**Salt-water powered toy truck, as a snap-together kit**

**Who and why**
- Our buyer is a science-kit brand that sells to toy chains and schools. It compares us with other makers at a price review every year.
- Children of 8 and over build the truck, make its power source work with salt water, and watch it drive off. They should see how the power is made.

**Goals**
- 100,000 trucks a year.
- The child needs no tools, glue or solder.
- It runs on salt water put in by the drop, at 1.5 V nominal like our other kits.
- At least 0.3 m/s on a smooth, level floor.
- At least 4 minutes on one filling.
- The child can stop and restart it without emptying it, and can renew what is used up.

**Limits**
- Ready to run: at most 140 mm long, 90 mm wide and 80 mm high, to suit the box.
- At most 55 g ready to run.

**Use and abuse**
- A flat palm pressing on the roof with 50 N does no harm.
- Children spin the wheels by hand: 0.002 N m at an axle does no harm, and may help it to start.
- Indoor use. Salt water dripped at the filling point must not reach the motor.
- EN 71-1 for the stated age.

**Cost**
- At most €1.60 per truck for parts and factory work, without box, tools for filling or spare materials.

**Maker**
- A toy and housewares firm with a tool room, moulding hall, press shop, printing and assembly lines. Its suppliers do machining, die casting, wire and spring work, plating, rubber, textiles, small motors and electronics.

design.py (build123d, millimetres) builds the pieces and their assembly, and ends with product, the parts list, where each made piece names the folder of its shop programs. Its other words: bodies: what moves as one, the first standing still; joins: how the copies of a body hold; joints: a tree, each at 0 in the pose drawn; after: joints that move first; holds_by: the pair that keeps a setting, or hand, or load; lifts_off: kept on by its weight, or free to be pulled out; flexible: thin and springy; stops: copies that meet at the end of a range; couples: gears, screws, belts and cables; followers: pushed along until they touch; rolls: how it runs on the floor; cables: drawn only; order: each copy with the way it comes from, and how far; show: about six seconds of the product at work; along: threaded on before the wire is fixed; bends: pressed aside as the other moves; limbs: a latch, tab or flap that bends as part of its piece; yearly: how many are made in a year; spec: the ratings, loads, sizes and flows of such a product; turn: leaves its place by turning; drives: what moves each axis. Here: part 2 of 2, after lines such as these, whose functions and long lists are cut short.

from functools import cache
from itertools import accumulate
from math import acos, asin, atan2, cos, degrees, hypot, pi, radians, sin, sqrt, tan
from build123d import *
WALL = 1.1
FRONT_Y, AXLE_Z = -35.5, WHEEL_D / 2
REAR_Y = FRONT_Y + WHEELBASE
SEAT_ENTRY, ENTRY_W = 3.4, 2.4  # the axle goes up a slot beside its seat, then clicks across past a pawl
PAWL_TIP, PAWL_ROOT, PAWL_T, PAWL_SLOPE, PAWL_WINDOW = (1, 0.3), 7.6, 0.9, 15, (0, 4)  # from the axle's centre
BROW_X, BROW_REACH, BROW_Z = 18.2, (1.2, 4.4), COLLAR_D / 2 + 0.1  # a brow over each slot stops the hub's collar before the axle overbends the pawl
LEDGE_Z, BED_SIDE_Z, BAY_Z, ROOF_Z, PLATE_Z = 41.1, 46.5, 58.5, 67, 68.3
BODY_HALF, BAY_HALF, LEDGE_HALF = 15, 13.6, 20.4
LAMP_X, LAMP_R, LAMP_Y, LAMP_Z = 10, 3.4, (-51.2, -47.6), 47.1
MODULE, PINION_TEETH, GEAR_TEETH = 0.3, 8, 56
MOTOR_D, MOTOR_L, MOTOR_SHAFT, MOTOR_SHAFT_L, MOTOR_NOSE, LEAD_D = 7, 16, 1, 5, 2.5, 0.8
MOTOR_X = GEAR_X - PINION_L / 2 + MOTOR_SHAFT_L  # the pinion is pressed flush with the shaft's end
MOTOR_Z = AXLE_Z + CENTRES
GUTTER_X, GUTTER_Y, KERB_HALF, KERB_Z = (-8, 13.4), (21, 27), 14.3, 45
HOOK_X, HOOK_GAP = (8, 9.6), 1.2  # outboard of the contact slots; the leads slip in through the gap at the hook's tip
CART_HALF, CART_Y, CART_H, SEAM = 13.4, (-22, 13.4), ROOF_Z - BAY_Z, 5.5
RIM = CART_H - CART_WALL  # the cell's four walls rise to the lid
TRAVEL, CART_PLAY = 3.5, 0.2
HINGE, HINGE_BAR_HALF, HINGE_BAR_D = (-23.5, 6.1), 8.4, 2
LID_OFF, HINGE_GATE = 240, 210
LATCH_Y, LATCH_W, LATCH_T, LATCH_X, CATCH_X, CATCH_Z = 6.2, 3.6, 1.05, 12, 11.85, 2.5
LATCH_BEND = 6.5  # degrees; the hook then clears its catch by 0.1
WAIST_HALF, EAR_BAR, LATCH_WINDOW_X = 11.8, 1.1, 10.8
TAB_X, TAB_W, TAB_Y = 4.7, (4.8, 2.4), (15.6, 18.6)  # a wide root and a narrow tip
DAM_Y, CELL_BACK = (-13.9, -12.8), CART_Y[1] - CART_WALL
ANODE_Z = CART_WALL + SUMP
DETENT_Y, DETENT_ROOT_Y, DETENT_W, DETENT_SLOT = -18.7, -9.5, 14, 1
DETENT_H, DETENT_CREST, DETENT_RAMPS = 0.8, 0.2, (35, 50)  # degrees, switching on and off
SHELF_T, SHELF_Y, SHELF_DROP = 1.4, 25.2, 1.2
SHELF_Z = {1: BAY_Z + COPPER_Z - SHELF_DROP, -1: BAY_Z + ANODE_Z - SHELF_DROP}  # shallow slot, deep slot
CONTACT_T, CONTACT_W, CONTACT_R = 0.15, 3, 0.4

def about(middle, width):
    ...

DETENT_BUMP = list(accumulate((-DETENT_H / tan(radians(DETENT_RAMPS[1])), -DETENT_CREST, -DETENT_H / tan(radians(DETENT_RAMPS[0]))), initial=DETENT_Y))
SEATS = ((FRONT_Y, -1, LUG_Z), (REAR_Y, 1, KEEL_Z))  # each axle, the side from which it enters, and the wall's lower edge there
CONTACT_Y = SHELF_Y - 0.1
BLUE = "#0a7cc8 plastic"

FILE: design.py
MOTOR = "coreless motor 7 x 16, knurled shaft 1 x 5, 1.5 V, 4000 rpm, 33 ohm"
RATIO = GEAR_TEETH / PINION_TEETH
LEAD_X = MOTOR_X + MOTOR_L - 0.4
LEAD_END_Y = CONTACT_Y + CONTACT_R + CONTACT_T
# The open lid swings right over and lies on the headlamps
TO_LAMP = (HINGE[0] - TRAVEL - LAMP_Y[0] - 0.4, BAY_Z + HINGE[1] - (LAMP_Z + LAMP_R - 0.3))
LID_OPEN = round(180 + degrees(atan2(TO_LAMP[1], TO_LAMP[0]) - asin((CART_H - HINGE[1] + 0.3) / hypot(*TO_LAMP))), 1)
DETENT_BEND = round(degrees((DETENT_H + 0.1) / (DETENT_ROOT_Y - DETENT_BUMP[1])), 1)
PAWL_BEND, ANODE_TILT = 6.5, 15  # degrees; an axle lifts its pawls by 6 as it clicks in
LATCHES = {f"{side} {end} latch": (way, y) for side, way in (("left", 1), ("right", -1)) for end, y in (("front", -LATCH_Y), ("rear", LATCH_Y))}

product = {
    "name": "Salt-water powered toy truck",
    "yearly": 100000,
    "pieces": {
        "Body": {"folder": "body", "material": "ABS", "finish": BLUE},
        "Wheel": {"folder": "wheel", "material": "PP", "finish": BLUE},
        "Front hub": {"folder": "front_hub", "material": "acetal (POM)", "finish": BLUE},
        "Rear hub": {"folder": "rear_hub", "material": "acetal (POM)", "finish": BLUE},
        "Front axle": {"folder": "front_axle", "material": "steel C45", "finish": "nickel"},
        "Rear axle": {"folder": "rear_axle", "material": "steel C45", "finish": "nickel"},
        "Gear": {"folder": "gear", "material": "acetal (POM)", "finish": "white plastic"},
        "Pinion": {"folder": "pinion", "material": "PA6", "finish": "white plastic"},
        "Motor can": {"bought": MOTOR, "material": "steel, nickel plated", "finish": "nickel", "grams": 2.7},
        "Motor shaft": {"bought": MOTOR, "material": "stainless steel", "finish": "steel", "grams": 0.15},
        "Contact": {"folder": "contact", "material": "phosphor bronze", "finish": "nickel", "flexible": True},
        # The tray is clear ABS (MABS) and the lid acetal copolymer; both bear the cell's hydroxide
        "Tray": {"folder": "tray", "material": "ABS", "finish": "clear"},
        "Lid": {"folder": "lid", "material": "acetal (POM)", "finish": "white plastic"},
        "Anode": {"bought": "magnesium AZ31 fuel plate for salt-water cells, 23 x 18.6 x 0.5 with tab", "material": "magnesium AZ31", "finish": "light grey", "grams": 0.4},
        "Separator": {"folder": "separator", "material": "felt", "finish": "white felt"},
        "Carbon": {"bought": "activated carbon granules 12 x 20 mesh, one spoonful", "material": "activated carbon", "finish": "dark grey", "grams": 0.9},
        "Collector": {"folder": "collector", "material": "copper", "finish": "#f0d392 copper"},
    },
    "bodies": {
        "frame": ["Body-1", "Motor can-1", "Contact-1", "Contact-2"],
        "front wheels": ["Front axle-1", "Front hub-1", "Front hub-2", "Wheel-1", "Wheel-2"],
        "rear wheels": ["Rear axle-1", "Gear-1", "Rear hub-1", "Rear hub-2", "Wheel-3", "Wheel-4"],
        "rotor": ["Motor shaft-1", "Pinion-1"],
        "cartridge": ["Tray-1", "Anode-1", "Separator-1", "Carbon-1"],
        "lid": ["Lid-1", "Collector-1"],
    },
    "joins": [
        ["Motor can-1", "Body-1", "snap"],
        ["Collector-1", "Lid-1", "snap"],
        ["Carbon-1", "Separator-1", "rests"],
        ["Pinion-1", "Motor shaft-1", "press"],
        ["Gear-1", "Rear axle-1", "press"],
        *[[f"{end} hub-{k}", f"{end} axle-1", "press"] for end in ("Front", "Rear") for k in (1, 2)],
        *[[f"Wheel-{first + k}", f"{end} hub-{k}", "snap"] for end, first in (("Front", 0), ("Rear", 2)) for k in (1, 2)],
        *[[f"Contact-{k}", "Body-1", "press"] for k in (1, 2)],
    ],
    "joints": [
        {"name": "rear axle", "type": "hinge", "on": "frame", "moves": "rear wheels", "at": [0, REAR_Y, AXLE_Z], "axis": [1, 0, 0]},
        {"name": "front axle", "type": "hinge", "on": "frame", "moves": "front wheels", "at": [0, FRONT_Y, AXLE_Z], "axis": [1, 0, 0]},
        {"name": "motor", "type": "hinge", "on": "frame", "moves": "rotor", "at": [MOTOR_X, REAR_Y, MOTOR_Z], "axis": [1, 0, 0]},
        # The detent holds the cartridge on its contacts; its tabs lock it down, and it lifts out only at the front end
        {"name": "cartridge", "type": "slide", "on": "frame", "moves": "cartridge", "at": [0, 0, BAY_Z], "axis": [0, -1, 0], "range": [0, TRAVEL], "lifts_off": True, "holds_by": ["Body-1", "Tray-1"]},
        # The lid is a flap that its latches keep shut; lifting its tongue cams them open
        {"name": "lid", "type": "hinge", "on": "cartridge", "moves": "lid", "at": [0, HINGE[0], BAY_Z + HINGE[1]], "axis": [1, 0, 0], "range": [0, LID_OPEN],
         "after": {"cartridge": TRAVEL}, "holds_by": "hand"},
    ],
    "limbs": [
        *[{"name": name, "of": "Lid-1", "box": list(zip(sorted((way * LATCH_WINDOW_X, way * CART_HALF)), about(y, LATCH_W + 1), (0, RIM - 0.05))),
           "at": [way * (LATCH_X + LATCH_T / 2), y, BAY_Z + RIM], "axis": [0, -way, 0], "range": [0, LATCH_BEND]}
          for name, (way, y) in LATCHES.items()],
        {"name": "detent", "of": "Body-1", "box": [[-(DETENT_W + DETENT_SLOT) / 2, DETENT_BUMP[-1] - DETENT_SLOT / 2, BAY_Z - 2 * WALL], [(DETENT_W + DETENT_SLOT) / 2, DETENT_ROOT_Y - 0.5, BAY_Z + 2 * DETENT_H]],
         "at": [0, DETENT_ROOT_Y, BAY_Z - WALL / 2], "axis": [1, 0, 0], "range": [0, DETENT_BEND]},
        *[{"name": f"{end} pawls", "of": "Body-1", "box": [[x, y + u, AXLE_Z + v] for x, u, v in zip((-LEDGE_HALF, LEDGE_HALF), sorted((way * 0.6, way * (PAWL_ROOT - 0.5))), (PAWL_WINDOW[0] + 0.1, BROW_Z - 0.1))],
           "at": [0, y + way * PAWL_ROOT, AXLE_Z + PAWL_WINDOW[1] - 1.5], "axis": [-way, 0, 0], "range": [0, PAWL_BEND]}
          for end, (y, way, _) in zip(("front", "rear"), SEATS)],
    ],
    "followers": [
        *[{"joint": name, "between": [name, "Tray-1"], "toward": -1} for name in LATCHES],
        {"joint": "detent", "between": ["detent", "Tray-1"], "toward": -1},
    ],
    "stops": [
        *[{"joint": "cartridge", "at": end, "between": ["Tray-1", "Body-1"]} for end in (0, TRAVEL)],
        {"joint": "lid", "at": 0, "between": ["Lid-1", "Tray-1"]},
        {"joint": "lid", "at": LID_OPEN, "between": ["Lid-1", "Body-1"]},
    ],
    "couples": [{"follows": "motor", "drive": "rear axle", "ratio": -RATIO, "between": ["Pinion-1", "Gear-1"]}],
    "bends": [["Contact-1", "Collector-1"], ["Contact-2", "Anode-1"]],
    "rolls": {"along": [0, -1, 0], "wheels": [["front axle", "Wheel-1"], ["rear axle", "Wheel-3"]], "driven_by": "rear axle"},
    # On the cell the motor gives 0.078 mN m at 1000 rpm and 27 mA (0.37 m/s), and stalls at 0.11 mN m and 37 mA; the mesh passes on 90 %.
    "drives": [{"joint": "rear axle", "by": ["Motor can-1", "Motor shaft-1"], "rated": 0.00049, "peak": 0.0007, "speed": 860}],
    # One rail: the magnesium-air cell, 1.5 V open behind about 8 ohm, so 0.19 A when shorted. There is no driver, brake or sensor.
    # Plus: carbon, Collector-1, Contact-1, red lead, motor. Minus: motor, blue lead, Contact-2, Anode-1. The cartridge's slide is the switch.
    # The leads come on the motor and are soldered to the backs of the contacts; their loops leave room to pull a contact out.
    # On their way they cross the gutter's kerb and dip under its hook, where brine drips off.
    "cables": [
        {"d": LEAD_D, "finish": colour, "through": [
            ["frame", [LEAD_X, REAR_Y + way * MOTOR_D / 5, MOTOR_Z], [1, 0, 0]],
            ["frame", [11.8, REAR_Y + way * MOTOR_D / 5, MOTOR_Z + 4], [0, 0, 1]],
            ["frame", [11.6 + way, GUTTER_Y[1] + WALL / 2, KERB_Z + 1.2], [0, -1, 0]],
            ["frame", [sum(HOOK_X) / 2, 23.5 + way, LEDGE_Z - 2.7], [-1, 0, 0]],
            ["frame", [way * TAB_X, 23.5 + way, KERB_Z + 2], [0, 0, 1]],
            ["frame", [way * TAB_X, 28.5, SHELF_Z[way] - 6], [0, 0, 1]],
            ["frame", [way * TAB_X, LEAD_END_Y, SHELF_Z[way] - SHELF_T / 2], [0, -1, 0.2]],
        ]}
        for colour, way in (("red plastic", 1), ("blue plastic", -1))
    ],
    "order": [
        {"put": ["Body-1"]},
        {"group": "rear axle", "steps": [
            {"put": ["Rear axle-1"]}, {"put": ["Gear-1"], "from": [-1, 0, 0], "travel": 25},
            {"put": ["Rear hub-1"], "from": [-1, 0, 0], "travel": 20}, {"put": ["Rear hub-2"], "from": [1, 0, 0], "travel": 20},
        ]},
        {"put": ["@rear axle"], "path": [[0, SEAT_ENTRY, 0], [0, 0, -20]]},
        {"group": "front axle", "steps": [
            {"put": ["Front axle-1"]},
            {"put": ["Front hub-1"], "from": [-1, 0, 0], "travel": 15}, {"put": ["Front hub-2"], "from": [1, 0, 0], "travel": 15},
        ]},
        {"put": ["@front axle"], "path": [[0, -SEAT_ENTRY, 0], [0, 0, -12]]},
        {"group": "motor", "steps": [{"put": ["Motor can-1", "Motor shaft-1"]}, {"put": ["Pinion-1"], "from": [-1, 0, 0], "travel": 6}]},
        {"put": ["@motor"], "from": [0, 0, 1], "travel": 40},
        {"put": ["Contact-1", "Contact-2"], "from": [0, 1, 0], "travel": 12},
        {"put": ["Wheel-1", "Wheel-3"], "from": [-1, 0, 0], "travel": 15},
        {"put": ["Wheel-2", "Wheel-4"], "from": [1, 0, 0], "travel": 15},
        {"group": "lid", "steps": [{"put": ["Lid-1"]}, {"put": ["Collector-1"], "from": [0, 1, 0], "travel": 32}]},
        {"group": "cartridge", "steps": [
            {"put": ["Tray-1"]},
            {"put": ["Anode-1"], "turn": {"at": [0, CELL_BACK, BAY_Z + ANODE_Z + 0.05], "axis": [-1, 0, 0], "angle": ANODE_TILT},
             "path": [[0, -7 * cos(radians(ANODE_TILT)), 7 * sin(radians(ANODE_TILT))], [0, 0, 10]]},
            {"put": ["Separator-1"], "from": [0, 0, 1], "travel": 10},
            {"put": ["Carbon-1"], "from": [0, 0, 1], "travel": 10},
            # The lid is slipped into its knuckles folded right back, and then flipped shut
            {"put": ["@lid"], "turn": {"at": [0, HINGE[0], BAY_Z + HINGE[1]], "axis": [1, 0, 0], "angle": LID_OFF},
             "path": [[0, 10 * cos(radians(HINGE_GATE)), 10 * sin(radians(HINGE_GATE))]]},
        ]},
        {"put": ["@cartridge"], "path": [[0, -TRAVEL, 0], [0, 0, 15]]},
    ],
    "show": [
        {"move": {"cartridge": TRAVEL}, "seconds": 0.6},
        {"move": {"lid": 130}, "seconds": 1},
        {"move": {"lid": 0}, "seconds": 1},
        {"move": {"cartridge": 0}, "seconds": 0.6},
        {"move": {"rear axle": 720}, "seconds": 3, "steady": True},
    ],
    "spec": {"size": [82, 127, 68], "grams": 51, "volts": 1.5, "loads": [{"joint": "rear axle", "newton_metres": 0.002}, {"on": "Body-1", "newtons": 50, "way": [0, 0, -1]}]},
}
